**Right-angle geared motor for chemical feeders**

**Who needs it**
- A regional water utility runs slow feeders under its flocculant powder silos. It buys their drives by tender.
- Each feeder has a vertical shaft, driven from below. The drive hangs under the feeder and slides onto this shaft.
- Volume: 200 units a year.

**Performance**
- 80 N m continuous at 4 rpm, in either direction; 160 N m for short peaks.
- Side load on the shaft: up to 2 kN at the mounting face.
- Supply: three-phase 230 V, 50 Hz. The installed starters and relays are set for a motor of 0.10 kW, 2,850 rpm, 0.45 A and 152 W input. They accept an over-temperature contact.
- Runs day and night at up to 40 °C.
- No holding brake is needed.

**Surroundings**
- Hosed down daily: IP65. Wet flocculant dust turns to gel and clogs air passages.

**Must fit**
- Feeder shaft: 30 mm, with an 8 mm key to DIN 6885.
- Feeder plate: 85 mm recess, 3.5 mm deep; six M8 screws on a 100 mm circle.
- Some sites have no such plate. There, four M8 screws hold the drive by one flat side.
- Existing socket: size 6B, six poles and earth.
- Space: 550 mm along the motor, 170 mm across and 150 mm along the output shaft. This includes the cable entry but not the loose cable.
- Mass: at most 15 kg, since one fitter lifts it overhead.

**Service**
- The motor must come off with the gearbox left on the feeder and its lubricant left inside.
- A standard IEC motor of any make must fit in its place, so that later tenders stay open.

**Maker**
- A machine shop for gear drives, working with a local foundry. Its hobbing machine cuts spur and helical teeth only. Units are assembled by hand.

**Design reasoning**

**From 2,850 rpm to 4**

The ratio must be about 712. At 80 N m and 4 rpm the output is 33.5 W. The motor gives 0.335 N m; I allow 0.06 for its seal and bearings, which leaves 82 W. The gearing must therefore pass at least 33.5/82 = 41%.

Two worm stages in series would be compact. With a lead angle of 5.7 degrees, I expect 0.65 from a fast worm and 0.53 from a slow one. Together they pass only 34%, so that layout fails.

A bevel pair of 2.8:1 behind four planetary stages would be efficient. But the last planetary stage would then carry 160/2.8 = 57 N m at the peak, and two more stages add 48 mm and six planets.

I choose one worm stage of 30:1 at the output, with efficient gears ahead of it: 4 × 4 × 52/35 × 30 = 713, or 4.0 rpm. The torque is 0.275 × 713 × 0.90 × 0.53 = 93 N m, if those efficiencies hold. The 160 N m peak needs about 0.53 N m from the motor, which should pull out at twice its rating.

**Bringing the motor back to the middle**

The worm lies 50 mm from the output axis. If the reducer drove it directly, the 95 mm motor would reach 97.5 mm to that side and stand 13 mm proud of the side feet. The ratio would also be only 480, giving 5.9 rpm.

A helical pair of 35 and 52 teeth, module 1, steps the drive back by 45 mm. The motor's axis then lies 5 mm from the output axis, and the feet are the outermost face. The larger gear is 55.8 mm across and turns in a 59 mm room, with 3.7 mm of wall left beside it. It can hardly grow.

**Worm, wheel and output shaft**

Our hob can't cut a throated wheel, so worm and wheel are bought as a matched pair: hardened steel on bronze. At 80 N m the worm's thrust is 80/0.0375 = 2.1 kN; at the peak it is 4.3 kN. It reverses with rotation, so an angular contact bearing stands at each end. One bears on a circlip in the housing, the other on a cast partition.

The feeder's shaft enters a 42CrMo4 hollow shaft, carried by two 6009 bearings 90 mm apart. The upper one is loaded most. With the side load 110 mm from the lower bearing, and the peak mesh force in line with it, it sees about 2.0 × 110/90 + 4.54 × 40/90 = 4.5 kN. The wheel's axial force tilts the shaft and can add 0.3 kN. The bearing's static rating is 14.6 kN.

**Two equal planetary stages**

Each stage has a 24-tooth sun, three 24-tooth planets and a 72-tooth ring, module 0.8. Both stages share their ring, sun, planet and carrier plate, which gives larger batches. The rings are broached in steel already at 30 HRC, so no later hardening distorts them.

The pinion overhangs its nearest bearing by 46 mm. At the peak its tooth force is about 400 N, and that 6004 carries 400 × 66.5/20.5 = 1.3 kN. It can take about 5 kN.

**A motor without a fan**

A fan needs air passages, and wet flocculant would block them. The motor is therefore a smooth, closed aluminium shell round a bought stator and rotor. It must shed 152 − 82 = 70 W through its skin. I expect about 100 °C in the terminal room at 40 °C ambient. A 150 °C switch on the winding opens the starter's coil circuit.

Bare, the shell would burn a hand. A guard of 1.5 mm stainless sheet, 118 mm across, therefore stands 10 mm clear of it, on four pillars in the rear shield. It also covers the terminal room and the gland. Half of its side is open, in slots 6 mm wide: a fingertip can't reach the shell through them, and a hose can rinse behind them. My 100 °C doesn't count the heat that the guard holds back. The motor's O-rings and gland gasket are still drawn in nitrile, which usually lasts to about 100 °C. With that heat added it will be hotter there, so they must be changed to FKM before release.

The stator is shrunk in with 0.09 mm of interference. Aluminium outgrows steel by about 0.07 mm on 80 mm over an 80 degree rise, so a dog-point screw also keys it.

The face is IEC 63 B14: 60 mm pilot, four M5 on 75 mm, shaft 11 × 23 mm. The reducer's input shaft has its own bearing and a keyed bore, so any motor with that face fits.

**Processes**

The housing is sand-cast in A356. Milling it from a block would turn most of the metal into chips, and 200 a year don't call for a permanent mould. In iron it would weigh roughly 3 kg more and take the drive to 17 kg, over the limit. One core forms the oil room, and the casting gets 1.5 degrees of draft and 2.5 mm of machining stock.

Flanges, bearing housings and motor shell are turned from 6061. Round shapes let us bore related seats in one chucking. Shafts and carriers are turned from 42CrMo4, the motor's shaft from C45. The spur and helical gears are hobbed in 16MnCr5, case-hardened and ground in the bore. A sheet-metal shop slots, rolls and welds the guard.

**Oil, grease and water**

The gearbox holds about 0.45 l of oil, up to the front port at the worm's height. The upper output bearing stands above that level, so it is a sealed, greased one. The reducer is greased for life, and a lip seal in the adapter keeps the oil out of it.

Outside, two 45 × 60 mm seals with dust lips close the output. O-rings, flat sealing rings, a paper gasket, a pressed cap and joint sealant close the rest.

**Cable**

One 8 mm cable leaves a gland at the motor's rear and ends in the 6B plug. It has three phases, earth and two cores for the switch. Because the terminal room is hot, cable and cores must be rated for 125 °C. The edges of the cable's hole in the guard must be rounded, or they could cut its sheath.

**Assembly and service**

1. Fit the lower output bearing and the rear worm bearing into the housing.
2. Lower the hollow shaft in with its wheel, then fit the flange.
3. Screw the worm in from the front, through the wheel's teeth. Its rear collar is 19.4 mm across and passes the 20 mm throat.
4. Bring the transfer gear in through the input opening. Tighten its screw through a 12 mm hole in the back wall.
5. Turn the finished reducer into mesh and bolt it on.
6. Fit the motor, pass its cable through the guard's back, wire the plug and fill with oil.
7. Screw the four pillars into the rear shield, slide the guard forward over the motor and fix it with four M4 screws.

To change the motor, undo four M5 bolts. The oil stays behind the adapter's seal. The guard slides off rearwards along the cable; where less than 210 mm is free behind it, it comes down with the motor.

**Check against the brief**

- 80 N m continuous: to be tested. I calculate 93 N m, but this rests on the worm's efficiency. The wheel's flanks bear an estimated 380 MPa.
- 160 N m peak: to be tested, above all when starting cold. In a jam the motor could reach (0.67 − 0.06) × 713 × 0.90 × 0.53 = 207 N m; the gearing must first be worked out for that.
- 4 rpm in both directions: met, 4.0 rpm.
- 2 kN side load: met, as worked above.
- Supply: met for 230 V, 0.45 A, 0.10 kW and 2,850 rpm, as the motor is rated. The input, √3 × 230 × 0.45 × 0.85 = 152 W, assumes a power factor of 0.85, which its maker must confirm.
- Day and night at 40 °C: to be tested. The shell will be too hot to touch, so the guard covers it. The heat test must be run with the guard fitted and caked with a day's wet flocculant, and must also show how hot the guard itself and the bare reducer become.
- IP65: to be tested.
- Feeder shaft, plate and socket: met, with a 30 H7 bore and 8 mm keyway, an 85 mm pilot 3 mm high for the 3.5 mm recess, six M8 threads on 100 mm, and a 6B plug with six pins and earth.
- Side fixing: met, with four M8 threads, 12 mm deep, spaced 96.5 × 66 mm.
- Space: met, at 499 × 150 × 133 mm of the 550 × 170 × 150 mm allowed.
- Mass: to be weighed. I estimate about 14 kg, 13.5 kg and 0.5 kg of oil, only 1 kg under the limit.
- Motor change: met. The joint must be cleaned and sealed again.
- Standard motor: met for face and shaft. Its terminal box must be checked against the space. Missed for supply and surroundings: two-pole motors of this size usually start at 0.18 kW, draw about 0.9 A at full load, are sealed only to IP55 and have a fan that flocculant can block. Their 0.18 kW, or 0.60 N m, could also load the output with 0.60 × 713 × 0.90 × 0.53 = 204 N m, beyond the 160 N m peak. Before release, the utility must agree to exchange the relay for one set to the current at 80 N m, to order IP65, and to keep the fan clear wherever it fits such a motor. In a jam the motor can give about twice those 204 N m before a thermal relay trips, so it also needs a torque limiter ahead of the reducer, which isn't in the model yet.
- 200 a year: the processes suit it; not costed.

Some trade-offs remain. The worm wastes nearly half the power that reaches it. It resists back-driving but is no safety brake. The oil level and the greased upper bearing suit only this vertical position. The two ring gears are steel on the outside. Daily hosing would wash an oily wipe off blackened steel, so they are painted there; where the paint chips, they will rust until it is touched up.

design.py (build123d, millimetres) builds the pieces and their assembly, and ends with product, the parts list, where each made piece names the folder of its shop programs. Its other words: bodies: what moves as one, the first standing still; joins: how the copies of a body hold; joints: a tree, each at 0 in the pose drawn; couples: gears, screws, belts and cables; cables: drawn only; order: each copy with the way it comes from, and how far; show: about six seconds of the product at work; stands: false if it is held, hung or bolted down; mounted: what a wall, door or bench holds; planet: wheels on a carrier; part_of: the larger machine; yearly: how many are made in a year; spec: the ratings, loads, sizes and flows of such a product; drives: what moves each axis; tolerances: datums, sizes and fits that matter, by piece. Part 1 of 4:

FILE: design.py
"""Right-angle geared motor: three-phase motor, two planetary stages, a helical pair and a worm on a hollow shaft."""
import math
from functools import cache

from build123d import *


# ---------------------------------------------------------------- axes and stations
AXIS_Z = 60  # height of the motor and worm axes
INPUT_X = -5  # motor axis, beside the output axis
INPUT_Y = 84  # the gearbox's input face
REDUCER_Y = 106  # front of the black body
RING_L = 24  # each of its three lengths
STAGE2_Y = REDUCER_Y + RING_L
STAGE1_Y = STAGE2_Y + RING_L
NECK_Y = STAGE1_Y + RING_L
NECK_L, PLATE_T = 29, 8
PLATE_Y = NECK_Y + NECK_L
MOTOR_Y = PLATE_Y + PLATE_T
SHELL_L, REAR_T = 132, 11
REAR_Y = MOTOR_Y + SHELL_L

# ---------------------------------------------------------------- fits
EDGE, LEAD_IN = 0.5, 1  # chamfers
PILOT = 0.03  # play of a spigot
SLIP = 0.02  # play under a keyed hub
JOURNAL = 0.01  # k6 under a bearing's inner ring
TIGHT = 0.025  # N7 round the output bearings
TRACK = 0.1  # a seal's track is h11, so that the bearing slides over it without scoring it
PITCH = {2.5: 0.45, 3: 0.5, 4: 0.7, 5: 0.8, 6: 1, 8: 1.25}
CLEAR = {3: 3.4, 4: 4.5, 5: 5.5, 6: 6.6}
POINT = math.tan(math.radians(20))  # rise of a 140 degree drill's point
CENTRE_DEEP = 2.5  # of a 60 degree centre hole
REGISTER, INPUT_REGISTER = 88, 84  # of output flange and gearbox adapter
ORING_CORD, ORING_DEEP, ORING_GROOVE = 2, 1.5, 2.7

# ---------------------------------------------------------------- standard parts
BEARINGS = {
    "6009": (45, 75, 16), "7203": (17, 40, 12), "7202": (15, 35, 11), "6005": (25, 47, 12), "6004": (20, 42, 12), "6003": (17, 35, 10), "6201": (12, 32, 10)}
# DIN 471 and DIN 472: thickness, groove, lug, back, plier hole, gap
SHAFT_CLIPS = {10: (1, 9.6, 3.3, 1.8, 1.5, 2.4), 15: (1, 14.3, 3.6, 2.2, 1.7, 3.3), 17: (1, 16.2, 3.8, 2.3, 1.7, 3.3), 20: (1.2, 19, 4, 2.6, 2, 3.6)}
BORE_CLIPS = {35: (1.5, 37, 5.4, 3.4, 2.5, 6.8), 40: (1.75, 42.5, 5.8, 3.9, 2.5, 7), 42: (1.75, 44.5, 5.9, 4.1, 2.5, 7.1)}
CLIP_PLAY = 0.1
# DIN 6885 by shaft: width, height, length, depth in the shaft, depth in the hub; the hollow shaft takes a smaller key than its 48 calls for
KEYS = {10: (3, 3, 8, 1.8, 1.4), 11: (4, 4, 16, 2.5, 1.8), 15: (5, 5, 10, 3, 2.3), 30: (8, 7, 0, 4, 3.3), 48: (10, 8, 32, 5, 3.3)}


def shaft_groove(d, z, side):
    """Circlip groove (floor, from, width) for a ring that bears on a face at z from that side."""
    width = SHAFT_CLIPS[d][0] + CLIP_PLAY
    return SHAFT_CLIPS[d][1], z - width * (side < 0), width


def bore_groove(d, z, side):
    width = BORE_CLIPS[d][0] + CLIP_PLAY
    return BORE_CLIPS[d][1], z - width * (side < 0), width


def ring_groove(register, z):
    """O-ring groove in a spigot."""
    return register - 2 * ORING_DEEP, z, ORING_GROOVE


# ---------------------------------------------------------------- gearing
PRESSURE_ANGLE = 20
PLANET_M, SUN_Z, PLANET_Z, PLANETS, PLANET_BACKLASH = 0.8, 24, 24, 3, 0.06
RING_Z = SUN_Z + 2 * PLANET_Z
PLANET_R = PLANET_M * (SUN_Z + PLANET_Z) / 2
STAGE_RATIO = 1 + RING_Z / SUN_Z
WORM_M, WORM_D, WHEEL_Z, WORM_BACKLASH = 2.5, 25, 30, 0.12
WORM_X = -(WORM_D + WORM_M * WHEEL_Z) / 2
WORM_LEAD = math.pi * WORM_M
PINION_Z, TRANSFER_Z, TRANSFER_M, TRANSFER_BACKLASH = 35, 52, 1, 0.08  # the gear is as large as the housing's wall allows
PINION_W, TRANSFER_W, TRANSFER_BORE, TRANSFER_Y = 12, 10, 15, 55  # y in the middle of their teeth
HELIX = math.degrees(math.acos(TRANSFER_M * (PINION_Z + TRANSFER_Z) / 2 / (INPUT_X - WORM_X)))
PINION_D, TRANSFER_D = (TRANSFER_M * teeth / math.cos(math.radians(HELIX)) for teeth in (PINION_Z, TRANSFER_Z))
PINION_LEAD = -math.pi * PINION_D / math.tan(math.radians(HELIX))  # left hand; the gear's thrust then opposes the worm's
RATIO = STAGE_RATIO**2 * TRANSFER_Z / PINION_Z * WHEEL_Z
MOTOR_RPM = 2850

# ---------------------------------------------------------------- gear housing; origin where the output axis meets the parting
DRAFT, STOCK = 1.5, 2.5  # the casting's draft and machining stock
DECK, LEDGE = 46, 38  # heights over the parting; the underside mirrors the top
LEFT, RIGHT, FRONT, BACK = -82, 64, -67, 80  # at the deck
CORNER = [(RIGHT, 57), (47, BACK)]  # the cut corner beside the input flange
SHOULDER = (-73, -68)  # the deck slopes down to the ledge between these
FIN_PITCH, FINS, GROOVE_R, GROOVE_DEEP, GROOVE_END, LONG_GROOVES = 7.7, 16, 2.3, 2, -43, 3
SIDE_GROOVE = (-52.5, 23)  # x, and the y where it starts
CRESTS = [(-57.7, -65, -43), (42.4, 52, 77), (50, 55, 70), (57.7, 52, 60), (42.4, -65, -55), (50, -65, -59), (57.7, -65, -57)]  # on the fins: x, y from, y to
CREST_W, CREST_H = 3, 1.2
FOOT_X, LUG_X, LUGS, LUG_TOP = -84.5, -73, [(29, 60), (-67, -37)], 46
RIB_X, RIB_W, RIB_H, RIBS = -78.5, 4.5, 4, [(7, 33), (-41, -15)]
FOOT_HOLE_Z, FOOT_THREAD = 33, 12  # four M8
BOSS_D, BOSS_TOP = 118, 56
FAR_BOSS_D = 86
INPUT_FLANGE_D, INPUT_FLANGE_T, INPUT_PCD, INPUT_THREAD, INPUT_REGISTER_L = 114, 10, 100, 10.5, 11
PAD_X, PAD_W, PAD_TIP, PAD_KNEE, PAD_TOP = -38, 22, 49, 61, 50
PLUG_BOSS_Y, PLUG_BOSS_D, PLUG_BOSS_TOP = 71.5, 19, 58  # left undrilled in this mounting position
FRONT_FACE, WORM_BOSS_D, OIL_X, OIL_BOSS_D, OIL_PORT = -71, 57, 30, 22, 10  # the front port is the filler and the level
DRAIN_AT, DRAIN_FACE = (22, 56), -49  # under the floor
ROOM = [(-78, -59), (59, -59), (59, 54), (43, 74), (-78, 74)]
ROOM_Z, ROOM_LEDGE, WHEEL_ROOM_D, PARTITION = 39, 32, 86, (38, 48)  # the partition takes the worm's thrust
GEAR_ROOM_D, GEAR_ROOM_END, KEY_HOLE_D = 59, 75, 12  # room for the transfer gear, and the way to its screw
WORM_FRONT_Y, WORM_REAR_Y, WORM_SHOULDER_D, WORM_SHIM = -37, 33, 29, 1  # inner faces of the worm's bearings
WORM_FRONT_END, WORM_REAR_END = WORM_FRONT_Y - BEARINGS["7203"][2], WORM_REAR_Y + BEARINGS["7202"][2]
FRONT_BOSS_D, FRONT_BOSS_Y, REAR_BOSS_D, REAR_BOSS_Y = 50, WORM_FRONT_Y + 2, 46, WORM_REAR_Y - 2  # round those bearings
WORM_BORE_GROOVE = bore_groove(40, WORM_FRONT_END - WORM_SHIM, -1)
CAP_D, CAP_W = 47, 7
CAP_FLOOR = FRONT_FACE + LEAD_IN + CAP_W
LOWER_BEARING_Z, UPPER_BEARING_Z, FAR_RELIEF_D, FAR_RELIEF = -48, 42, 67, 0.7

# ---------------------------------------------------------------- turned pieces
# Steps are (diameter, z from, z to) and, if not EDGE, the chamfers at their two ends. Grooves are (floor, z from, width).
SEAL_D, SEAL_W, SHAFT_D, OUTPUT_BORE = 60, 8, 45, 30  # the bore and its keyway are DIN 6885, 30 H7
FLANGE_D, FLANGE_T, FLANGE_PILOT, FLANGE_PILOT_H, FLANGE_PCD, FLANGE_SCREWS = 115, 14, 85, 3, 100, 6
SEAL_STOP_D = 56  # of the shoulders that the seals are pressed against
HEAD_BORE, FLANGE_SINK, M5_THREAD = 10, 5.5, 9.5
OUTPUT_SHIM, END_PLAY = 1, 0.1  # this shim and the worm's are picked in steps of 0.1 at assembly
OUTPUT_SEAT_D, OUTPUT_BEARING_W = BEARINGS["6009"][1] - TIGHT, BEARINGS["6009"][2]
FLANGE_TOP = FLANGE_T + FLANGE_PILOT_H
FLANGE_SPIGOT = UPPER_BEARING_Z - BOSS_TOP
FLANGE_SHOULDER = FLANGE_SPIGOT + OUTPUT_BEARING_W + OUTPUT_SHIM + END_PLAY
FLANGE_OUTSIDE = [(REGISTER - PILOT, FLANGE_SPIGOT, 0, LEAD_IN, 0), (FLANGE_D, 0, FLANGE_T), (FLANGE_PILOT, FLANGE_T, FLANGE_TOP)]
FLANGE_SEAL_FLOOR = FLANGE_TOP - LEAD_IN - SEAL_W
FLANGE_INSIDE = [
    (OUTPUT_SEAT_D, FLANGE_SPIGOT, FLANGE_SHOULDER, LEAD_IN, 0), (SEAL_STOP_D, FLANGE_SHOULDER, FLANGE_SEAL_FLOOR, EDGE, 0), (SEAL_D, FLANGE_SEAL_FLOOR, FLANGE_TOP, 0, 0.8)]
FLANGE_GROOVES = [ring_groove(REGISTER, -6)]

WHEEL_BORE, WHEEL_HUB_D, WHEEL_HUB, WHEEL_FACE, COLLAR_D = 48, 64, 18, 10, 54  # half widths of hub and rim
SHAFT_ENDS = (0.5 - AXIS_Z, BOSS_TOP + FLANGE_TOP)
FAR_SEAL_FLOOR = SHAFT_ENDS[0] + LEAD_IN + SEAL_W
UPPER_BEARING_END = UPPER_BEARING_Z + OUTPUT_BEARING_W
SHAFT_OUTSIDE = [
    (SHAFT_D - TRACK, SHAFT_ENDS[0], LOWER_BEARING_Z, LEAD_IN, 0), (SHAFT_D + JOURNAL, LOWER_BEARING_Z, 1 - WHEEL_HUB), (WHEEL_BORE + 0.06, 1 - WHEEL_HUB, WHEEL_HUB),
    (COLLAR_D, WHEEL_HUB, UPPER_BEARING_Z), (SHAFT_D + JOURNAL, UPPER_BEARING_Z, UPPER_BEARING_END), (SHAFT_D - TRACK, UPPER_BEARING_END, SHAFT_ENDS[1], 0, LEAD_IN)]
SHAFT_INSIDE = [(OUTPUT_BORE, *SHAFT_ENDS, LEAD_IN, LEAD_IN)]
# The bore is relieved under the wheel, whose shrink fit closes it a little; the machine's shaft bears on the two lands
BORE_RELIEF_D, BORE_RELIEF, BORE_RAMP = 31, (-25, 35), 2
WHEEL_D, THROAT_R = WORM_M * (WHEEL_Z + 3), WORM_D / 2 - WORM_M
WHEEL_OUTSIDE = [(WHEEL_HUB_D, -WHEEL_HUB, -WHEEL_FACE), (WHEEL_D, -WHEEL_FACE, WHEEL_FACE, 2, 2), (WHEEL_HUB_D, WHEEL_FACE, WHEEL_HUB)]
WHEEL_INSIDE = [(WHEEL_BORE, -WHEEL_HUB, WHEEL_HUB, 0.8, 0.8)]
SPACER_Z = LOWER_BEARING_Z + OUTPUT_BEARING_W
SPACER_OUTSIDE = [(COLLAR_D, 0, -WHEEL_HUB - SPACER_Z)]
SPACER_INSIDE = [(SHAFT_D + 0.2, 0, -WHEEL_HUB - SPACER_Z)]

# The worm's rear collar passes the wheel's throat, so that the worm can be screwed in after the wheel.
WORM_HALF, WORM_NECK_D, WORM_COLLARS, WORM_COLLAR_W, WORM_CHAMFER = 17, 18.5, (22, 19.4), 4, 3
WORM_TIP, WORM_ROOT = WORM_D + 2 * WORM_M, WORM_D - 2.4 * WORM_M
TRANSFER_HUB_D, END_WASHER_D, END_WASHER_T = 24, 20, 3  # a screw clamps gear and rear bearing on the worm
TRANSFER_END = TRANSFER_Y + TRANSFER_W / 2
TRANSFER_L, END_WASHER_Y = TRANSFER_END - WORM_REAR_END, TRANSFER_END - END_WASHER_T
WORM_END = END_WASHER_Y - 0.5
WORM_OUTSIDE = [
    (17 + JOURNAL, WORM_FRONT_END, WORM_FRONT_Y), (WORM_COLLARS[0], WORM_FRONT_Y, WORM_FRONT_Y + WORM_COLLAR_W), (WORM_NECK_D, WORM_FRONT_Y + WORM_COLLAR_W, -WORM_HALF),
    (WORM_TIP, -WORM_HALF, WORM_HALF, WORM_CHAMFER, WORM_CHAMFER), (WORM_NECK_D, WORM_HALF, WORM_REAR_Y - WORM_COLLAR_W),
    (WORM_COLLARS[1], WORM_REAR_Y - WORM_COLLAR_W, WORM_REAR_Y, 0.2, 0.2), (TRANSFER_BORE - JOURNAL, WORM_REAR_Y, WORM_END)]
TRANSFER_OUTSIDE = [(TRANSFER_HUB_D, 0, TRANSFER_L - TRANSFER_W), (TRANSFER_D + 2 * TRANSFER_M, TRANSFER_L - TRANSFER_W, TRANSFER_L)]
TRANSFER_INSIDE = [(TRANSFER_BORE, 0, TRANSFER_L - END_WASHER_T, EDGE, 0.3), (END_WASHER_D + 1, TRANSFER_L - END_WASHER_T, TRANSFER_L)]
END_WASHER_OUTSIDE = [(END_WASHER_D, 0, END_WASHER_T, 0.3, 0.3)]
PINION_Y, PINION_END = TRANSFER_Y - PINION_W / 2, TRANSFER_Y + PINION_W / 2
PINION_OUTSIDE = [(PINION_D + 2 * TRANSFER_M, 0, PINION_W)]
PINION_INSIDE = [(TRANSFER_BORE, 0, PINION_W, 0.3, 0.3)]

REDUCER_D, ADAPTER_D, ADAPTER_T, ADAPTER_L, PAPER_T = 80, 112, 11, REDUCER_Y - INPUT_Y, 0.5  # the flange's thickness includes its paper gasket
ADAPTER_SPIGOT, ADAPTER_SEAT, ADAPTER_PCD, ADAPTER_GRIP, NOSE_D, NOSE_L = 8, 3, 66, 7, 52, 14
ADAPTER_RING_D, ADAPTER_RING_T = 9, 1  # the heads of the adapter's screws lie in the oil, each on a sealing ring
ADAPTER_OUTSIDE = [(INPUT_REGISTER - PILOT, -ADAPTER_SPIGOT, PAPER_T, LEAD_IN, 0), (ADAPTER_D, PAPER_T, ADAPTER_T), (REDUCER_D, ADAPTER_T, ADAPTER_L, 0, 0.2)]
ADAPTER_INSIDE = [(35, -ADAPTER_SPIGOT, ADAPTER_SEAT, LEAD_IN, 0), (30, ADAPTER_SEAT, ADAPTER_L - NOSE_L - 1), (NOSE_D, ADAPTER_L - NOSE_L - 1, ADAPTER_L)]
PAPER_BORE = INPUT_REGISTER + 0.5

SEAM = 0.2  # broken edge between the reducer's lengths
RING_SPIGOT_D, RING_SPIGOT, RING_RECESS, TIE_PCD, TIE_THREAD = 63, 2, 2.2, 70, 10.5
DOWEL_D, DOWEL_HOLE, DOWEL_L, DOWEL_IN, DOWEL_ANGLE = 4, 3.98, 40, 8, 25
FRONT_BEARING_Y, REAR_BEARING_Y = 95, 115.5  # of the output carrier
FRONT_BEARING_END = FRONT_BEARING_Y + BEARINGS["6004"][2]
REAR_BEARING_END = REAR_BEARING_Y + BEARINGS["6005"][2]
BEARING_HOUSING_OUTSIDE = [(NOSE_D - PILOT, -NOSE_L, 0), (REDUCER_D, 0, RING_L, SEAM, SEAM)]
BEARING_HOUSING_INSIDE = [
    (36, -NOSE_L, FRONT_BEARING_Y - REDUCER_Y), (42, FRONT_BEARING_Y - REDUCER_Y, REAR_BEARING_Y - REDUCER_Y - 0.5),
    (47, REAR_BEARING_Y - REDUCER_Y - 0.5, RING_L - RING_RECESS), (RING_SPIGOT_D, RING_L - RING_RECESS, RING_L, 0, 0.3)]
BEARING_HOUSING_GROOVES = [bore_groove(42, FRONT_BEARING_END - REDUCER_Y, 1)]
RING_TIP, RING_ROOT = PLANET_M * (RING_Z - 1.75), PLANET_M * (RING_Z + 2.5)
RING_OUTSIDE = [(RING_SPIGOT_D - PILOT, -RING_SPIGOT, 0, 0.3, 0), (REDUCER_D, 0, RING_L, SEAM, SEAM)]
RING_INSIDE = [(RING_TIP, -RING_SPIGOT, RING_L - RING_RECESS, 0.2, 0.2), (RING_SPIGOT_D, RING_L - RING_RECESS, RING_L, 0, 0.3)]

# One planetary stage, from the front face of its ring
CARRIER_D, CARRIER_T, CARRIER_PLATE_T, CARRIER_PLATE_HOLE = 50, 7, 3, 26
PIN_D, PIN_L, PIN_HOLE, WASHER_T, PLANET_W, PLANET_PLAY, PLANET_BORE = 6, 20, 5.975, 0.5, 10, 0.15, 10
PLANET_AT = CARRIER_T + WASHER_T + PLANET_PLAY
CARRIER_PLATE_AT = PLANET_AT + PLANET_W + PLANET_PLAY + WASHER_T  # it stops on three posts between the planets' bays
PIN_AT, PIN_STOP_D, PIN_CHAMFER, BAY_D = CARRIER_PLATE_AT + CARRIER_PLATE_T - PIN_L, 4, 0.6, 23  # the pins stop on a step in their holes
SUN_BORE, SUN_AT, SUN_W, SUN_STUB = 10, CARRIER_T, 11, 5
BUSH_D, BUSH_L, BUSH_FLANGE, BUSH_T, BUSH_AT, BUSH_HOLE_END = 10, 6, 14, 2, 2.5, -2.5  # the first carrier floats 0.5 each way between the flanges
CARRIER_BODY = (CARRIER_D, 0, CARRIER_PLATE_AT)
CARRIER_INSIDE = [(BUSH_D, BUSH_HOLE_END, BUSH_AT, 0, 0.3), (24, BUSH_AT, CARRIER_PLATE_AT)]
PLANET_OUTSIDE = [(PLANET_M * (PLANET_Z + 2), 0, PLANET_W, 0.3, 0.3)]
PLANET_INSIDE = [(PLANET_BORE - 0.012, 0, PLANET_W, 0.3, 0.3)]  # N6: a tighter bore would close the needles onto the pin
SUN_OUTSIDE = [(PLANET_M * (SUN_Z + 2), 0, SUN_W, 0.3, 0.3)]
SUN_INSIDE = [(SUN_BORE, 0, SUN_W, 0.3, 0.3)]
CARRIER_PLATE_OUTSIDE = [(CARRIER_D, 0, CARRIER_PLATE_T, 0.3, 0.3)]
CARRIER_PLATE_INSIDE = [(CARRIER_PLATE_HOLE, 0, CARRIER_PLATE_T, 0.3, 0.3)]


def sun_stub(stage):
    """Pilot and sun seat of a shaft whose sun works in the stage that starts at z = stage."""
    return [(PIN_D - 0.04, stage - 0.5, stage + SUN_STUB), (SUN_BORE - SLIP, stage + SUN_STUB, stage + SUN_AT + SUN_W, 0.3, 0)]


OUTPUT_CARRIER_OUTSIDE = [
    (TRANSFER_BORE - SLIP, PINION_Y - 3 - STAGE2_Y, PINION_END - STAGE2_Y), (20 - TRACK, PINION_END - STAGE2_Y, FRONT_BEARING_Y - STAGE2_Y, LEAD_IN, 0),
    (20 + JOURNAL, FRONT_BEARING_Y - STAGE2_Y, FRONT_BEARING_END - STAGE2_Y), (25 + JOURNAL, FRONT_BEARING_END - STAGE2_Y, REAR_BEARING_END - STAGE2_Y),
    (31, REAR_BEARING_END - STAGE2_Y, 0), CARRIER_BODY]
OUTPUT_CARRIER_GROOVES = [shaft_groove(15, PINION_Y - STAGE2_Y, -1), shaft_groove(20, FRONT_BEARING_Y - STAGE2_Y, -1)]
FIRST_CARRIER_OUTSIDE = [*sun_stub(-RING_L), (17, SUN_AT + SUN_W - RING_L, 0), CARRIER_BODY]
FIRST_CARRIER_GROOVES = [shaft_groove(10, SUN_AT - RING_L, -1)]

MOTOR_SHAFT_D, MOTOR_SHAFT_L, MOTOR_PILOT, MOTOR_PILOT_H, MOTOR_PCD = 11, 23, 60, 2.5, 75  # IEC 63 B14
INPUT_BEARING_Y, HUB_D, HUB_END_Y, HUB_BORE_L, NECK_PCD, NECK_THREAD = 179, 22, 211, 20, 48, 8.5
INPUT_BEARING_END = INPUT_BEARING_Y + BEARINGS["6003"][2]
HUB_END = HUB_END_Y - STAGE1_Y
INPUT_SHAFT_OUTSIDE = [*sun_stub(0), (17 + JOURNAL, SUN_AT + SUN_W, INPUT_BEARING_END - STAGE1_Y), (HUB_D, INPUT_BEARING_END - STAGE1_Y, HUB_END, EDGE, LEAD_IN)]
INPUT_SHAFT_INSIDE = [(MOTOR_SHAFT_D, HUB_END - HUB_BORE_L, HUB_END)]
INPUT_SHAFT_GROOVES = [shaft_groove(10, SUN_AT, -1), shaft_groove(17, INPUT_BEARING_Y - STAGE1_Y, -1)]
HUB_RELIEF = [(15.2, HUB_END - HUB_BORE_L, 3)]  # where the keyway runs out
NECK_D, NECK_FLANGE_T, TIE_SINK, TIE_HEAD_BORE = 60, 7, 4, 7.5
INPUT_HOUSING_OUTSIDE = [(RING_SPIGOT_D - PILOT, -RING_SPIGOT, 0, 0.3, 0), (REDUCER_D, 0, NECK_FLANGE_T, SEAM, EDGE), (NECK_D - PILOT, NECK_FLANGE_T, NECK_L)]
INPUT_HOUSING_INSIDE = [(CARRIER_D + 3, -RING_SPIGOT, -1, 0.3, 0), (29, -1, INPUT_BEARING_Y - NECK_Y, 0.3, 0.3), (35, INPUT_BEARING_Y - NECK_Y, NECK_L, 0, 0.8)]
INPUT_HOUSING_GROOVES = [bore_groove(35, INPUT_BEARING_END - NECK_Y, 1)]
MOTOR_D, PLATE_HUB_D, PLATE_HUB = 95, 65, 3
SPANNER_D = 13  # the hub is cut back for a ring spanner on the motor's bolts
PLATE_WEB, SINK_D = PLATE_T - MOTOR_PILOT_H - 0.2, 9
PLATE_OUTSIDE = [(PLATE_HUB_D, -PLATE_HUB, 0), (MOTOR_D, 0, PLATE_T, EDGE, 0.3)]
PLATE_INSIDE = [(NECK_D, -PLATE_HUB, 0, 0.3, 0), (30, 0, PLATE_WEB), (MOTOR_PILOT, PLATE_WEB, PLATE_T, 0, 0.3)]

# The motor, from its mounting face
STATOR_D, STATOR_BORE, STACK_AT, STACK_L, AIR_GAP, SLOTS, BARS, ROTOR_BORE = 80, 42, 35, 70, 0.25, 18, 14, 17
STATOR_GRIP, SET_SCREW_L, DIMPLE_D, DIMPLE = 0.09, 10, 4, 2.5  # a shrink fit; a set screw in a dimple keys the stator in the warm shell
DOG_D, DOG_L = 3.5, 2.5  # the set screw's point, ISO 4028
HEAD_L, HEAD_D, HEAD_BORE_D = 15, 66, 46  # the winding's heads
SHELL_FLOOR, SHELL_BORE, REAR_SPIGOT, SHIELD_PCD, SHIELD_THREAD = 17, 81, 6, 88, 10
MOTOR_SEAL_D, MOTOR_SEAL_W, DRIVE_BEARING_AT, END_BEARING_AT, WAVE_H = 22, 7, 8.5, SHELL_L - REAR_SPIGOT + LEAD_IN, 1.6
DRIVE_BEARING_END, END_BEARING_END = DRIVE_BEARING_AT + BEARINGS["6201"][2], END_BEARING_AT + BEARINGS["6201"][2]
STACK_END, SET_SCREW_AT = STACK_AT + STACK_L, STACK_AT + STACK_L / 2
SHELL_OUTSIDE = [(MOTOR_PILOT - PILOT, -MOTOR_PILOT_H, 0), (MOTOR_D, 0, SHELL_L, 0.3, 0.3)]
SHELL_INSIDE = [
    (MOTOR_SEAL_D, -MOTOR_PILOT_H, MOTOR_SEAL_W, 0.8, 0), (19.5, MOTOR_SEAL_W, DRIVE_BEARING_AT, 0, 0), (32, DRIVE_BEARING_AT, SHELL_FLOOR, 0, EDGE),
    (77, SHELL_FLOOR, STACK_AT, 0, 0.3), (STATOR_D - STATOR_GRIP, STACK_AT, STACK_END, 0, LEAD_IN), (SHELL_BORE, STACK_END, SHELL_L, 0, LEAD_IN)]
MOTOR_SHAFT_OUTSIDE = [
    (MOTOR_SHAFT_D - SLIP, -MOTOR_SHAFT_L, 0), (12 - TRACK, 0, DRIVE_BEARING_AT), (12 + JOURNAL, DRIVE_BEARING_AT, DRIVE_BEARING_END),
    (ROTOR_BORE - 0.2, DRIVE_BEARING_END, STACK_AT, 0.2, 0), (ROTOR_BORE + 0.03, STACK_AT, STACK_END), (20, STACK_END, END_BEARING_AT - 2, 0.2, EDGE),
    (17, END_BEARING_AT - 2, END_BEARING_AT, 0, 0.3), (12 + JOURNAL, END_BEARING_AT, END_BEARING_END)]

# The rear shield, from the shell's end; its back is the floor of the terminal room
WAVE_FLOOR, TERMINAL_FLOOR = END_BEARING_END + WAVE_H - SHELL_L, REAR_T + 6
COVER_D, COVER_BORE, COVER_L, COVER_T, COVER_PCD, COVER_THREAD = 72, 66, 33, 7, 54, 8.5
REAR_SHIELD_OUTSIDE = [(SHELL_BORE - PILOT, -REAR_SPIGOT, 0), (MOTOR_D, 0, REAR_T, 0.3, EDGE), (COVER_BORE - PILOT, REAR_T, TERMINAL_FLOOR)]
REAR_SHIELD_INSIDE = [(32, -REAR_SPIGOT, WAVE_FLOOR, EDGE, 0)]
REAR_SHIELD_GROOVES = [ring_groove(SHELL_BORE, -4.5), ring_groove(COVER_BORE, REAR_T + 1.8)]
COVER_OUTSIDE = [(COVER_D, 0, COVER_L, 0.3, LEAD_IN)]
COVER_INSIDE = [(COVER_BORE, 0, COVER_L - COVER_T, LEAD_IN, 0)]
# The motor's guard, of sheet; its back is screwed to pillars in the rear shield
GUARD_D, GUARD_T, GUARD_MOUTH, GUARD_AT, GUARD_CABLE_D = 118, 1.5, 101, -6, 14  # it starts just behind the heads of the motor's bolts
GUARD_SLOTS, GUARD_SLOT_W, GUARD_SLOT_L, GUARD_SLOT_PITCH = 36, 6, 60, 68  # too narrow for a fingertip to reach the shell
PILLAR_L, PILLAR_STUD, PILLAR_THREAD, PILLAR_FLATS, PILLAR_PCD = 60, 6, 10, 7, 84  # long enough to clear the gland
GUARD_L = SHELL_L + REAR_T + PILLAR_L + GUARD_T - GUARD_AT
GUARD_OUTSIDE = [(GUARD_D, 0, GUARD_L)]
GUARD_INSIDE = [(GUARD_MOUTH, 0, GUARD_T, 0.3, 0.3), (GUARD_D - 2 * GUARD_T, GUARD_T, GUARD_L - GUARD_T, 0, 0)]
GLAND_AT, EARTH_AT = (0, -19), (-21, -17)
GROMMET_AT, GROMMET_D, GROMMET_BORE, GROMMET_FLANGE, GROMMET_T = (0, 24), 10, 8, 13, 1.5
# Terminal strip, 2.5 mm2
POLES, POLE_PITCH, STRIP_W, STRIP_H, STRIP_HOLE, STRIP_THREAD = 5, 8, 16.5, 13, 2.7, 6.5
TUBE_D, TUBE_BORE, TUBE_L, TUBE_Z, CLAMP_D, CLAMP_HEAD, CLAMP_Y = 4.4, 2.8, 12.5, 3.4, 2.5, 4, 4.2
STRIP_SEAT = TUBE_Z + TUBE_D / 2 + 0.8

# Middles of the keys along their shafts
WHEEL_KEY_AT, SUN_KEY_AT, MOTOR_KEY_AT, WORM_KEY_Y = 0.5, SUN_AT + SUN_W / 2, -MOTOR_SHAFT_L / 2, (WORM_REAR_END + END_WASHER_Y) / 2

# ---------------------------------------------------------------- cable and plug, size 6B
CABLE_D, CORE_D, LEAD_D = 8, 2, 1.4  # the last of the motor's own leads
SHEATH_END = -10  # from the gland's seat
GASKET_T, GASKET_SQUEEZED = 1.5, 1.2  # under each gland's hexagon
GLAND_D, GLAND_PITCH, GLAND_THREAD, GLAND_FLATS, GLAND_H, GLAND_HEX, GLAND_NECK, GLAND_SEAL = 20, 1.5, 7, 24, 24, 5.8, 20.5, 16.9
GLAND_COLLAR_D, GLAND_COLLAR_H, SERRATIONS = 27.5, 2, 36
HOOD_W, HOOD_L, HOOD_H, HOOD_WALL, HOOD_BOSS_D, HOOD_BOSS, HOOD_PIN_Z = 43, 60, 45, 3, 32, 3, 6
HOOD_AT, HOOD_TILT = (99, 7, 27.7), -55
INSERT_W, INSERT_L, INSERT_SCREWS, INSERT_SEAT, INSERT_TOP, CONTACT_PITCH = 27, 34, (27, 44), 5, 17, (12, 10)


# ================================================================ sketches and cutters that several pieces share
UP = (Align.CENTER, Align.CENTER, Align.MIN)
DOWN = (Align.CENTER, Align.CENTER, Align.MAX)


def polar(r, angle):
    return r * math.cos(math.radians(angle)), r * math.sin(math.radians(angle))


def circle_of(pcd, count, start=0):
    return [polar(pcd / 2, start + 360 * k / count) for k in range(count)]


def contour(steps, inside=False):
    """The corners (r, z) of a turned outside or bore, with a chamfer on each edge that stands out."""
    side, points = -1 if inside else 1, []
    for k, (d, z0, z1, *chamfers) in enumerate(steps):
        rises = [side * (d - steps[n][0]) / 2 if 0 <= n < len(steps) else math.inf for n in (k - 1, k + 1)]
        c0, c1 = (max(min(c, rise), 0) for c, rise in zip(chamfers or (EDGE, EDGE), rises))
        for point in (d / 2 - side * c0, z0), (d / 2, z0 + c0), (d / 2, z1 - c1), (d / 2 - side * c1, z1):
            if not points or math.dist(point, points[-1]) > 1e-6:
                points.append(point)
    return points


def bore_contour(outside, inside):
    """The same for the bore of a piece; where it is solid, the contour runs along the axis."""
    z0, z1 = outside[0][1], outside[-1][2]
    if not inside:
        return [(0, z0), (0, z1)]
    before = [(0, z0, inside[0][1], 0, 0)] if inside[0][1] > z0 else []
    after = [(0, inside[-1][2], z1, 0, 0)] if inside[-1][2] < z1 else []
    return contour([*before, *inside, *after], inside=True)


def half_section(outside, inside=(), grooves=(), bore_grooves=()):
    with BuildSketch(Plane.XZ, mode=Mode.PRIVATE) as section:
        with BuildLine():
            Polyline(*contour(outside), *reversed(bore_contour(outside, inside)), close=True)
        make_face()
        for floor, z, width in grooves:
            with Locations((floor / 2, z)):
                Rectangle(10, width, align=(Align.MIN, Align.MIN), mode=Mode.SUBTRACT)
        for floor, z, width in bore_grooves:
            with Locations((0, z)):
                Rectangle(floor / 2, width, align=(Align.MIN, Align.MIN), mode=Mode.SUBTRACT)
    return section.sketch


def outline(points, plane=Plane.XZ):
    with BuildSketch(plane, mode=Mode.PRIVATE) as sketch:
        with BuildLine():
            Polyline(*points, close=True)
        make_face()
    return sketch.sketch


def tap_drill(d):
    return round(d - PITCH[d] + 0.001, 1)


def drill_depth(d, thread):
    return thread + 3 * PITCH[d]


@cache
def tapped_hole(d, thread):
    """Cutter for a blind tapped hole, from z = 0 down."""
    r, depth = tap_drill(d) / 2, drill_depth(d, thread)
    with BuildPart(mode=Mode.PRIVATE) as hole:
        revolve(outline([(0, 0), (d / 2, 0), (d / 2, -thread), (r, -thread), (r, -depth), (0, -depth - r * POINT)]), Axis.Z)
    return hole.part


@cache
def drilled_hole(d, depth):
    with BuildPart(mode=Mode.PRIVATE) as hole:
        revolve(outline([(0, 0), (d / 2, 0), (d / 2, -depth), (0, -depth - d / 2 * POINT)]), Axis.Z)
    return hole.part


def centre_hole():
    with BuildPart(mode=Mode.PRIVATE) as hole:
        Cone(0, CENTRE_DEEP * math.tan(math.radians(30)), CENTRE_DEEP, align=DOWN)
    return hole.part


def hub_keyway(d, z=0):
    """The keyway of a hub on a shaft d."""
    width, *_, depth = KEYS[d]
    with BuildSketch(Plane.XY.offset(z), mode=Mode.PRIVATE) as keyway:
        Rectangle(d / 2 + depth, width, align=(Align.MIN, Align.CENTER))
    return keyway.sketch


def key_seat(d, z, angle=0):
    """The floor of the keyway in a shaft d: x along the shaft, z outward."""
    return Plane(origin=(*polar(d / 2 - KEYS[d][3], angle), z), x_dir=(0, 0, 1), z_dir=(*polar(1, angle), 0))


def shaft_keyway(d, z, angle=0):
    with BuildSketch(key_seat(d, z, angle), mode=Mode.PRIVATE) as keyway:
        SlotOverall(KEYS[d][2], KEYS[d][0])
    return keyway.sketch


def flank(module, teeth, thickness, radii, angle=PRESSURE_ANGLE):
    """Radius and half angle of an involute tooth at each of the radii."""
    pitch, involute = module * teeth / 2, lambda a: math.tan(a) - a
    base = pitch * math.cos(math.radians(angle))
    at_base = thickness / (2 * pitch) + involute(math.radians(angle))
    return [(r, math.degrees(at_base - involute(math.acos(min(base / r, 1))))) for r in radii]


def toothed(module, teeth, thickness, root, tip, turn=0, z=0, angle=PRESSURE_ANGLE):
    """An involute wheel with a tooth at the angle turn."""
    start = max(root, module * teeth / 2 * math.cos(math.radians(angle)))
    foot, *curve = flank(module, teeth, thickness, (root, start, 0.55 * start + 0.45 * tip, tip), angle)
    edges, step = [], 360 / teeth
    for k in range(teeth):
        at = turn + k * step
        rising, falling = ([polar(r, at + side * half) for r, half in curve] for side in (-1, 1))
        edges += [Edge.make_three_point_arc(*rising), Edge.make_three_point_arc(rising[-1], polar(tip, at), falling[-1]), Edge.make_three_point_arc(*falling[::-1])]
        feet = polar(root, at + foot[1]), polar(root, at + step / 2), polar(root, at + step - foot[1])
        if start > root:
            edges += [Edge.make_line(falling[0], feet[0]), Edge.make_line(feet[2], polar(start, at + step - foot[1]))]
        edges.append(Edge.make_three_point_arc(*feet))
    return Pos(0, 0, z) * Face(Wire(edges))


def gear_teeth(module, teeth, backlash, turn=0, z=0, helix=0):
    """Teeth 2.25 modules deep, cut square to the axis; they reach a little past the turned blank, which gives the tips."""
    stretch = 1 / math.cos(math.radians(helix))
    pitch, angle = stretch * module * teeth / 2, math.degrees(math.atan(stretch * math.tan(math.radians(PRESSURE_ANGLE))))
    return toothed(stretch * module, teeth, stretch * (math.pi * module / 2 - backlash), pitch - 1.25 * module, pitch + 1.1 * module, turn, z, angle)


RING_GAP = math.pi * PLANET_M / 2 + PLANET_BACKLASH


# ================================================================ gearbox
SLOPE = math.tan(math.radians(DRAFT))
GROOVES_X = [FIN_PITCH * (k + 1 - FINS / 2) for k in range(FINS - 1)]
INPUT_BOLTS = circle_of(INPUT_PCD, 4, 45)
FOOT_HOLES = [(sum(lug) / 2, side * FOOT_HOLE_Z) for lug in LUGS for side in (1, -1)]
FLANGE_SCREWS_AT, FLANGE_HOLES_AT = circle_of(FLANGE_PCD, FLANGE_SCREWS, 30), circle_of(FLANGE_PCD, FLANGE_SCREWS)


def along_y(x, y, z=0):
    """A plane whose z runs along +y, and whose x is the product's."""
    return Plane(origin=(x, y, z), x_dir=(1, 0, 0), z_dir=(0, 1, 0))


def edges_at(part, z, test=lambda p: True):
    return [e for e in part.edges() if abs(e.position_at(0).Z - z) < 1e-4 and abs(e.position_at(0.5).Z - z) < 1e-4 and abs(e.position_at(1).Z - z) < 1e-4 and test(e.position_at(0.5))]


def fin_groove(x, start, end):
    """Cutter for the groove between two fins: along the deck from y = start, to y = end or over the front edge and down."""
    lift, bend = GROOVE_R - GROOVE_DEEP, 3.6
    top, front = DECK + lift, FRONT - lift
    with BuildPart(mode=Mode.PRIVATE) as groove:
        with BuildLine(Plane.YZ.offset(x)) as path:
            Line((start, top), (end if end > FRONT else front + bend, top))
            if end == FRONT:
                CenterArc((front + bend, top - bend), bend, 90, 90)
        with BuildSketch(along_y(x, start, top)):
            Circle(GROOVE_R)
        sweep(path=path.line)
        with Locations(along_y(x, start, top)):
            Sphere(GROOVE_R)
        if end == FRONT:  # it narrows toward the parting, for draft
            loft([Pos(x, front, top - bend) * Face(Wire.make_circle(GROOVE_R)), Pos(x, front - SLOPE * DECK, -2) * Face(Wire.make_circle(GROOVE_R - 0.9))])
    return groove.part


def drafted_block(points, top, corner):
    """A block from the parting up, with that outline at its top and rounded corners."""
    with BuildPart(mode=Mode.PRIVATE) as block:
        with BuildSketch(Plane.XY.offset(top)) as plan:
            with BuildLine():
                Polyline(*points, close=True)
            make_face()
            fillet(plan.vertices(), corner)
        extrude(amount=top, dir=(0, 0, -1), taper=-DRAFT)
    return block.part


def drafted_disc(x, d, y0, y1):
    """A disc along y about a line in the parting, with draft on both faces."""
    lean = SLOPE * d / 2
    with BuildPart(mode=Mode.PRIVATE) as disc:
        extrude(outline([(y0, d / 2 + 1), (y0 - lean, 0), (y0, -d / 2 - 1), (y1, -d / 2 - 1), (y1 + lean, 0), (y1, d / 2 + 1)], Plane.YZ.offset(x)), amount=d, both=True)
        with Locations(along_y(x, y0 - 5)):
            Cylinder(d / 2, y1 - y0 + 10, align=UP, mode=Mode.INTERSECT)
    return disc.part


def housing_half():
    """One half of the casting, with its feet and cooling fins."""
    with BuildPart(mode=Mode.PRIVATE) as half:
        add(drafted_block([(LEFT, FRONT), (RIGHT, FRONT), *CORNER, (LEFT, BACK)], DECK, 3))
        fillet(edges_at(half.part, DECK), 2)
        with BuildSketch(Plane.XZ) as ledge:
            Polygon((LEFT - 5, LEDGE), (SHOULDER[0], LEDGE), (SHOULDER[1], DECK - 0.3), (SHOULDER[1] + 12, DECK + 1), (LEFT - 5, DECK + 1), align=None)
            fillet([v for v in ledge.vertices() if LEFT < v.X < SHOULDER[1] + 1], 4)
        extrude(amount=100, both=True, mode=Mode.SUBTRACT)
        for y0, y1 in LUGS:
            with BuildPart() as lug:
                add(drafted_block([(FOOT_X - STOCK, y0), (LUG_X, y0), (LUG_X, y1), (FOOT_X - STOCK, y1)], LUG_TOP, 2.4))
                fillet(edges_at(lug.part, LUG_TOP), 1.2)
        add([ridge(RIB_X, y0, y1, RIB_W, LEDGE, RIB_H) for y0, y1 in RIBS])
        starts = [GROOVE_END] * (len(GROOVES_X) - LONG_GROOVES) + [BACK + 5] * LONG_GROOVES
        add([*(fin_groove(x, start, FRONT) for x, start in zip(GROOVES_X, starts)), fin_groove(*SIDE_GROOVE, BACK + 5)], mode=Mode.SUBTRACT)
    return half.part


def ridge(x, y0, y1, width, base, height):
    with BuildPart(mode=Mode.PRIVATE) as rib:
        with BuildSketch(Plane.XY.offset(base + height)):
            with Locations((x, (y0 + y1) / 2)):
                SlotOverall(y1 - y0, width - 0.8, rotation=90)
        extrude(amount=height + 0.8, dir=(0, 0, -1), taper=-8)
        fillet(edges_at(rib.part, base + height), 0.3 * (width - 0.8))
    return rib.part


def output_boss(d, top):
    with BuildPart(mode=Mode.PRIVATE) as boss:
        with BuildSketch(Plane.XZ) as section:
            Polygon((0, DECK - 3), (d / 2 + 2.3, DECK - 3), (d / 2 + 2, DECK - 0.4), (d / 2 + SLOPE * (top - DECK), DECK + 1), (d / 2, top), (0, top), align=None)
            fillet([v for v in section.vertices() if abs(v.Y - DECK - 1) < 0.01], 3)
        revolve(axis=Axis.Z)
    return boss.part


def blended_section(r, top, blend, plane):
    """Half section of a boss on the deck, with a rounded rim and a blend at its foot."""
    foot = r + 2 * SLOPE * (top - DECK)
    with BuildSketch(plane, mode=Mode.PRIVATE) as section:
        Polygon((0, DECK - 2), (foot + blend, DECK - 2), (foot + blend, DECK - 0.2), (foot, DECK + 0.1), (r, top), (0, top), align=None)
        fillet(section.vertices().filter_by_position(Axis.Y, DECK, DECK + 1), blend)
        fillet(section.vertices().group_by(Axis.Y)[-1].sort_by(Axis.X)[-1], 1)
    return section.sketch


def top_bosses():
    with BuildPart(mode=Mode.PRIVATE) as plug_boss:
        revolve(blended_section(PLUG_BOSS_D / 2, PLUG_BOSS_TOP, 2, Plane.XZ), Axis.Z)
    nose = PAD_TIP + PAD_W / 2
    with BuildPart(mode=Mode.PRIVATE) as pad:  # over the transfer gear; it ramps down to the deck
        side = blended_section(PAD_W / 2, PAD_TOP, 0.9, Plane.XZ)
        revolve(side, Axis.Z, -180)
        extrude([side.face(), side.mirror(Plane.YZ).face()], amount=BACK - nose - 2.5, dir=(0, 1, 0))
        ramp = [(PAD_TIP - 2 - nose, DECK + 0.6), (PAD_KNEE + 4 - nose, PAD_TOP + 1), (PAD_TIP - 2 - nose, PAD_TOP + 1)]
        extrude(outline(ramp, Plane.YZ), amount=PAD_W, both=True, mode=Mode.SUBTRACT)
    return [Pos(INPUT_X, PLUG_BOSS_Y) * plug_boss.part, Pos(PAD_X, nose) * pad.part]


@cache
def housing_outside():
    """The casting's outside, with stock on the faces that are machined."""
    half = housing_half()
    with BuildPart(mode=Mode.PRIVATE) as outside:
        add([half, half.mirror(Plane.XY)])
        add([
            output_boss(BOSS_D, BOSS_TOP + STOCK), output_boss(FAR_BOSS_D, AXIS_Z + STOCK).mirror(Plane.XY),
            Pos(*DRAIN_AT) * output_boss(OIL_BOSS_D, STOCK - DRAIN_FACE).mirror(Plane.XY),
            drafted_disc(INPUT_X, INPUT_FLANGE_D, INPUT_Y - INPUT_FLANGE_T, INPUT_Y + STOCK),
            drafted_disc(WORM_X, WORM_BOSS_D, FRONT_FACE - STOCK, FRONT + 5), drafted_disc(OIL_X, OIL_BOSS_D, FRONT_FACE - STOCK, FRONT + 5),
            *top_bosses(), *(ridge(x, y0, y1, CREST_W, DECK, CREST_H) for x, y0, y1 in CRESTS)])
    return outside.part


@cache
def housing_room():
    """The oil room, which one sand core forms."""
    with BuildPart(mode=Mode.PRIVATE) as room:
        with BuildSketch() as plan:
            Polygon(*ROOM, align=None)
            fillet(plan.vertices(), 5)
        extrude(amount=ROOM_Z, both=True)
        fillet(edges_at(room.part, ROOM_Z) + edges_at(room.part, -ROOM_Z), 4)
        with BuildPart(mode=Mode.SUBTRACT):  # what stands into the room
            for side in 1, -1:  # under the ledge
                extrude(outline([(LEFT, side * (ROOM_LEDGE - 3)), (SHOULDER[0] + 2, side * ROOM_LEDGE), (SHOULDER[1] + 5, side * (ROOM_Z + 1)), (LEFT, side * (ROOM_Z + 1))]), amount=100, both=True)
            for d, y0, y1 in (FRONT_BOSS_D, FRONT, FRONT_BOSS_Y), (REAR_BOSS_D, REAR_BOSS_Y, PARTITION[1]):  # the worm's bearing bosses, webbed to the wall
                with BuildSketch(along_y(WORM_X, y0)):
                    Circle(d / 2)
                    Rectangle(WORM_X - LEFT, 26, align=(Align.MAX, Align.CENTER))
                extrude(amount=y1 - y0)
            with Locations((LEFT, PARTITION[0], 0)):
                Box(WORM_X + REAR_BOSS_D / 2 + 1 - LEFT, PARTITION[1] - PARTITION[0], 2 * DECK, align=(Align.MIN, Align.MIN, Align.CENTER))
            with Locations(*[along_y(INPUT_X + u, INPUT_Y - 18, v) for u, v in INPUT_BOLTS]):
                Cylinder(6.5, 12, align=UP)
            with Locations(*[Plane.YZ.offset(LEFT).shift_origin((LEFT, y, z)) for y, z in FOOT_HOLES]):
                Cylinder(8, 18, align=UP)
        with BuildSketch(along_y((WORM_X + INPUT_X) / 2, PARTITION[1])):  # the transfer gear goes in along this
            SlotCenterToCenter(INPUT_X - WORM_X, GEAR_ROOM_D)
        extrude(amount=GEAR_ROOM_END - PARTITION[1])
        with Locations((0, 0, SPACER_Z)):  # the wheel goes in through this
            Cylinder(WHEEL_ROOM_D / 2, ROOM_Z - 5 - SPACER_Z, align=UP)
        with Locations((0, 0, SPACER_Z)):  # boss of the lower bearing
            Cylinder(WHEEL_ROOM_D / 2 + 0.5, 12, align=DOWN, mode=Mode.SUBTRACT)
            Cylinder(BEARINGS["6009"][1] / 2 - STOCK, SPACER_Z - LOWER_BEARING_Z - STOCK, align=DOWN)
        with Locations((0, 0, BOSS_TOP + STOCK)):  # the five cored holes
            Cylinder(REGISTER / 2 - STOCK, BOSS_TOP, align=DOWN)
        Cylinder(SEAL_STOP_D / 2 - STOCK, AXIS_Z + STOCK, align=DOWN)
        with Locations(along_y(INPUT_X, ROOM[-1][1] - 1)):
            Cylinder(INPUT_REGISTER / 2 - STOCK, INPUT_Y + STOCK - ROOM[-1][1] + 1, align=UP)
        with Locations(along_y(WORM_X, FRONT_FACE - STOCK)):
            Cylinder(BEARINGS["7203"][1] / 2 - STOCK, -FRONT_FACE, align=UP)
        with Locations(along_y(WORM_X, 0)):
            Cylinder(WORM_SHOULDER_D / 2 - STOCK, PARTITION[1] + 1, align=UP)
    return room.part

def housing_machining():
    """What the mill takes off the casting."""
    far, front, rear = OUTPUT_SEAT_D / 2, BEARINGS["7203"][1] / 2, BEARINGS["7202"][1] / 2
    floor, y, width = WORM_BORE_GROOVE
    with BuildPart(mode=Mode.PRIVATE) as cuts:
        with Locations((0, 0, BOSS_TOP)):  # the five faces
            Cylinder(BOSS_D / 2 + 1.5, 10, align=UP)
        with Locations(Plane.XY.offset(-AXIS_Z), along_y(0, FRONT_FACE), Plane.YZ.offset(FOOT_X), Plane.XZ.offset(-INPUT_Y)):
            Box(200, 200, 10, align=DOWN)
        # output bores: the flange's register, the far bearing's seat and the far seal's
        revolve(outline([
            (0, BOSS_TOP), (REGISTER / 2 + LEAD_IN, BOSS_TOP), (REGISTER / 2, BOSS_TOP - LEAD_IN), (REGISTER / 2, ROOM_Z - 1),
            (far + LEAD_IN, ROOM_Z - 1), (far + LEAD_IN, SPACER_Z), (far, SPACER_Z - LEAD_IN), (far, LOWER_BEARING_Z),
            (FAR_RELIEF_D / 2, LOWER_BEARING_Z), (FAR_RELIEF_D / 2, LOWER_BEARING_Z - FAR_RELIEF), (SEAL_STOP_D / 2, LOWER_BEARING_Z - FAR_RELIEF),
            (SEAL_STOP_D / 2, FAR_SEAL_FLOOR), (SEAL_D / 2, FAR_SEAL_FLOOR), (SEAL_D / 2, LEAD_IN - AXIS_Z), (SEAL_D / 2 + LEAD_IN, -AXIS_Z), (0, -AXIS_Z)]), Axis.Z)
        # the worm's bore: the cap's seat, the circlip's groove and the two bearings' seats
        revolve(outline([
            (0, FRONT_FACE), (CAP_D / 2 + LEAD_IN, FRONT_FACE), (CAP_D / 2, FRONT_FACE + LEAD_IN), (CAP_D / 2, CAP_FLOOR), (front + LEAD_IN, CAP_FLOOR), (front, CAP_FLOOR + LEAD_IN),
            (front, y), (floor / 2, y), (floor / 2, y + width), (front, y + width), (front, 0),
            (rear + LEAD_IN, 0), (rear + LEAD_IN, REAR_BOSS_Y), (rear, REAR_BOSS_Y + LEAD_IN), (rear, WORM_REAR_END),
            (WORM_SHOULDER_D / 2, WORM_REAR_END), (WORM_SHOULDER_D / 2, PARTITION[1] + 1), (0, PARTITION[1] + 1)], Plane.XY.shift_origin((WORM_X, 0, 0))), Axis((WORM_X, 0, 0), (0, 1, 0)))
        # the adapter's register, and the way for the transfer gear's screw and its key, which the adapter's gasket closes
        revolve(outline([
            (0, INPUT_Y), (INPUT_REGISTER / 2 + LEAD_IN, INPUT_Y), (INPUT_REGISTER / 2, INPUT_Y - LEAD_IN), (INPUT_REGISTER / 2, INPUT_Y - INPUT_REGISTER_L),
            (0, INPUT_Y - INPUT_REGISTER_L)], Plane.XY.shift_origin((INPUT_X, 0, 0))), Axis((INPUT_X, 0, 0), (0, 1, 0)))
        with Locations(along_y(WORM_X, INPUT_Y)):
            Cylinder(KEY_HOLE_D / 2, INPUT_REGISTER_L, align=DOWN)
        with Locations(*[(x, y, BOSS_TOP) for x, y in FLANGE_SCREWS_AT]):
            add(tapped_hole(5, M5_THREAD))
        with Locations(*[along_y(INPUT_X + u, INPUT_Y, v) for u, v in INPUT_BOLTS]):
            add(tapped_hole(6, INPUT_THREAD))
        with Locations(*[Plane(origin=(FOOT_X, y, z), z_dir=(-1, 0, 0)) for y, z in FOOT_HOLES]):
            add(tapped_hole(8, FOOT_THREAD))
        with Locations(along_y(OIL_X, FRONT_FACE)):  # filler and drain, M10 x 1
            Cylinder(OIL_PORT / 2, ROOM[0][1] - FRONT_FACE + 1, align=UP)
        with Locations((*DRAIN_AT, DRAIN_FACE)):
            Cylinder(OIL_BOSS_D / 2 + 1.5, 10, align=DOWN)
            Cylinder(OIL_PORT / 2, 1 - ROOM_Z - DRAIN_FACE, align=UP)
    return cuts.part


def make_gear_housing():
    with BuildPart() as housing:
        add(housing_outside())
        add([housing_room(), housing_machining()], mode=Mode.SUBTRACT)
    return housing.part


def make_output_flange():
    with BuildPart() as flange:
        revolve(half_section(FLANGE_OUTSIDE, FLANGE_INSIDE, FLANGE_GROOVES), Axis.Z)
        with Locations(*[(x, y, FLANGE_T) for x, y in FLANGE_SCREWS_AT]):
            CounterBoreHole(CLEAR[5] / 2, HEAD_BORE / 2, FLANGE_SINK, FLANGE_T)
        with Locations(*[(x, y, FLANGE_T) for x, y in FLANGE_HOLES_AT]):  # M8, for the machine that it drives
            Hole(4, FLANGE_T)
    return flange.part


def make_hollow_shaft():
    low, high = BORE_RELIEF
    with BuildPart() as shaft:
        revolve(half_section(SHAFT_OUTSIDE, SHAFT_INSIDE), Axis.Z)
        relief = [(0, low), (OUTPUT_BORE / 2, low), (BORE_RELIEF_D / 2, low + BORE_RAMP), (BORE_RELIEF_D / 2, high - BORE_RAMP), (OUTPUT_BORE / 2, high), (0, high)]
        revolve(outline(relief), Axis.Z, mode=Mode.SUBTRACT)
        extrude(hub_keyway(OUTPUT_BORE, SHAFT_ENDS[0]), amount=SHAFT_ENDS[1] - SHAFT_ENDS[0], mode=Mode.SUBTRACT)
        extrude(shaft_keyway(WHEEL_BORE, WHEEL_KEY_AT, 180), amount=10, mode=Mode.SUBTRACT)
    return shaft.part


HOB_R = WORM_TIP / 2 + 0.2 * WORM_M  # the wheel's hob is its worm, with clearance at the tips


def wheel_flank(z, radius, side):
    """The angle of a flank of the gap that faces the worm: the furthest that the hob reaches at that height and radius, as the two roll together."""
    deepest, reached = -WORM_X - math.sqrt(HOB_R**2 - z**2), []
    for k in range(61):
        u = radius + (deepest - radius) * k / 60
        x, v = -WORM_X - u, math.sqrt(max(radius**2 - u**2, 0))
        half_thread = (WORM_LEAD - worm_gap(math.hypot(x, z))) / 2 + WORM_BACKLASH
        y = side * half_thread + WORM_LEAD * math.atan2(-z, x) / math.tau
        reached += [side * (math.atan2(w, u) - (w - y) / (WORM_M * WHEEL_Z / 2)) for w in (v, -v)]
    return 180 - side * math.degrees(max(reached))


def wheel_gap(z):
    root, over = -WORM_X - math.sqrt(HOB_R**2 - z**2), WHEEL_D / 2 + 0.2
    radii = [root + (over - root) * k / 5 for k in range(6)]
    left, right = ([(*polar(r, wheel_flank(z, r, side)), z) for r in radii] for side in (1, -1))
    flanks = [Edge.make_spline([Vector(point) for point in points], parameters=list(range(6))) for points in (left, right[::-1])]
    return Face(Wire([flanks[0], Edge.make_line(left[-1], right[-1]), flanks[1], Edge.make_line(right[0], left[0])]))


def make_worm_wheel():
    # Its throat wraps the worm, so that the flanks touch in lines across the whole face.
    with BuildPart(mode=Mode.PRIVATE) as gap:
        loft([wheel_gap((WHEEL_FACE + 0.5) * k / 3) for k in range(-3, 4)])
    with BuildPart() as wheel:
        revolve(half_section(WHEEL_OUTSIDE, WHEEL_INSIDE), Axis.Z)
        Torus(-WORM_X, THROAT_R, mode=Mode.SUBTRACT)
        with PolarLocations(0, WHEEL_Z, 180 / WHEEL_Z):
            add(gap.part, mode=Mode.SUBTRACT)
        extrude(hub_keyway(WHEEL_BORE), amount=WHEEL_HUB, both=True, mode=Mode.SUBTRACT)
    return wheel.part


def make_wheel_spacer():
    with BuildPart() as spacer:
        revolve(half_section(SPACER_OUTSIDE, SPACER_INSIDE), Axis.Z)
    return spacer.part


def worm_gap(r):
    """Width of the gap between the worm's flanks at a radius."""
    return WORM_LEAD / 2 + WORM_BACKLASH + (2 * r - WORM_D) * math.tan(math.radians(PRESSURE_ANGLE))


def make_worm_shaft():
    # One start, right hand
    root, over = WORM_ROOT / 2, WORM_TIP / 2 + 0.5
    with BuildPart(mode=Mode.PRIVATE) as turn:
        gap = outline([(root, -worm_gap(root) / 2), (over, -worm_gap(over) / 2), (over, worm_gap(over) / 2), (root, worm_gap(root) / 2)])
        sweep(gap, path=Edge.make_helix(WORM_LEAD, WORM_LEAD, WORM_D / 2), is_frenet=True)
    with BuildPart() as worm:
        revolve(half_section(WORM_OUTSIDE), Axis.Z)
        for k in range(-3, 3):
            with Locations((0, 0, k * WORM_LEAD)):
                add(turn.part, mode=Mode.SUBTRACT)
        extrude(shaft_keyway(TRANSFER_BORE, WORM_KEY_Y), amount=10, mode=Mode.SUBTRACT)
        with Locations((0, 0, WORM_END)):
            add(tapped_hole(5, M5_THREAD + 0.5), mode=Mode.SUBTRACT)
    return worm.part


def spur_gear(outside, inside, module, teeth, backlash, keyed):
    width = outside[-1][2]
    with BuildPart(mode=Mode.PRIVATE) as gear:
        extrude(gear_teeth(module, teeth, backlash), amount=width)
        revolve(half_section(outside, inside), Axis.Z, mode=Mode.INTERSECT)
        if keyed:
            extrude(hub_keyway(inside[0][0]), amount=width, mode=Mode.SUBTRACT)
    return gear.part


def helical_gear(outside, inside, teeth, lead):
    """Half way along its teeth, one of them stands over the keyway."""
    _, start, end = outside[-1]
    middle = (start + end) / 2
    with BuildPart(mode=Mode.PRIVATE) as gear:
        loft([gear_teeth(TRANSFER_M, teeth, TRANSFER_BACKLASH, 360 * (z - middle) / lead, z, HELIX) for z in (start, middle, end)])
        Cylinder(TRANSFER_HUB_D / 2 + 1, end, align=UP)
        revolve(half_section(outside, inside), Axis.Z, mode=Mode.INTERSECT)
        extrude(hub_keyway(TRANSFER_BORE), amount=end, mode=Mode.SUBTRACT)
    return gear.part
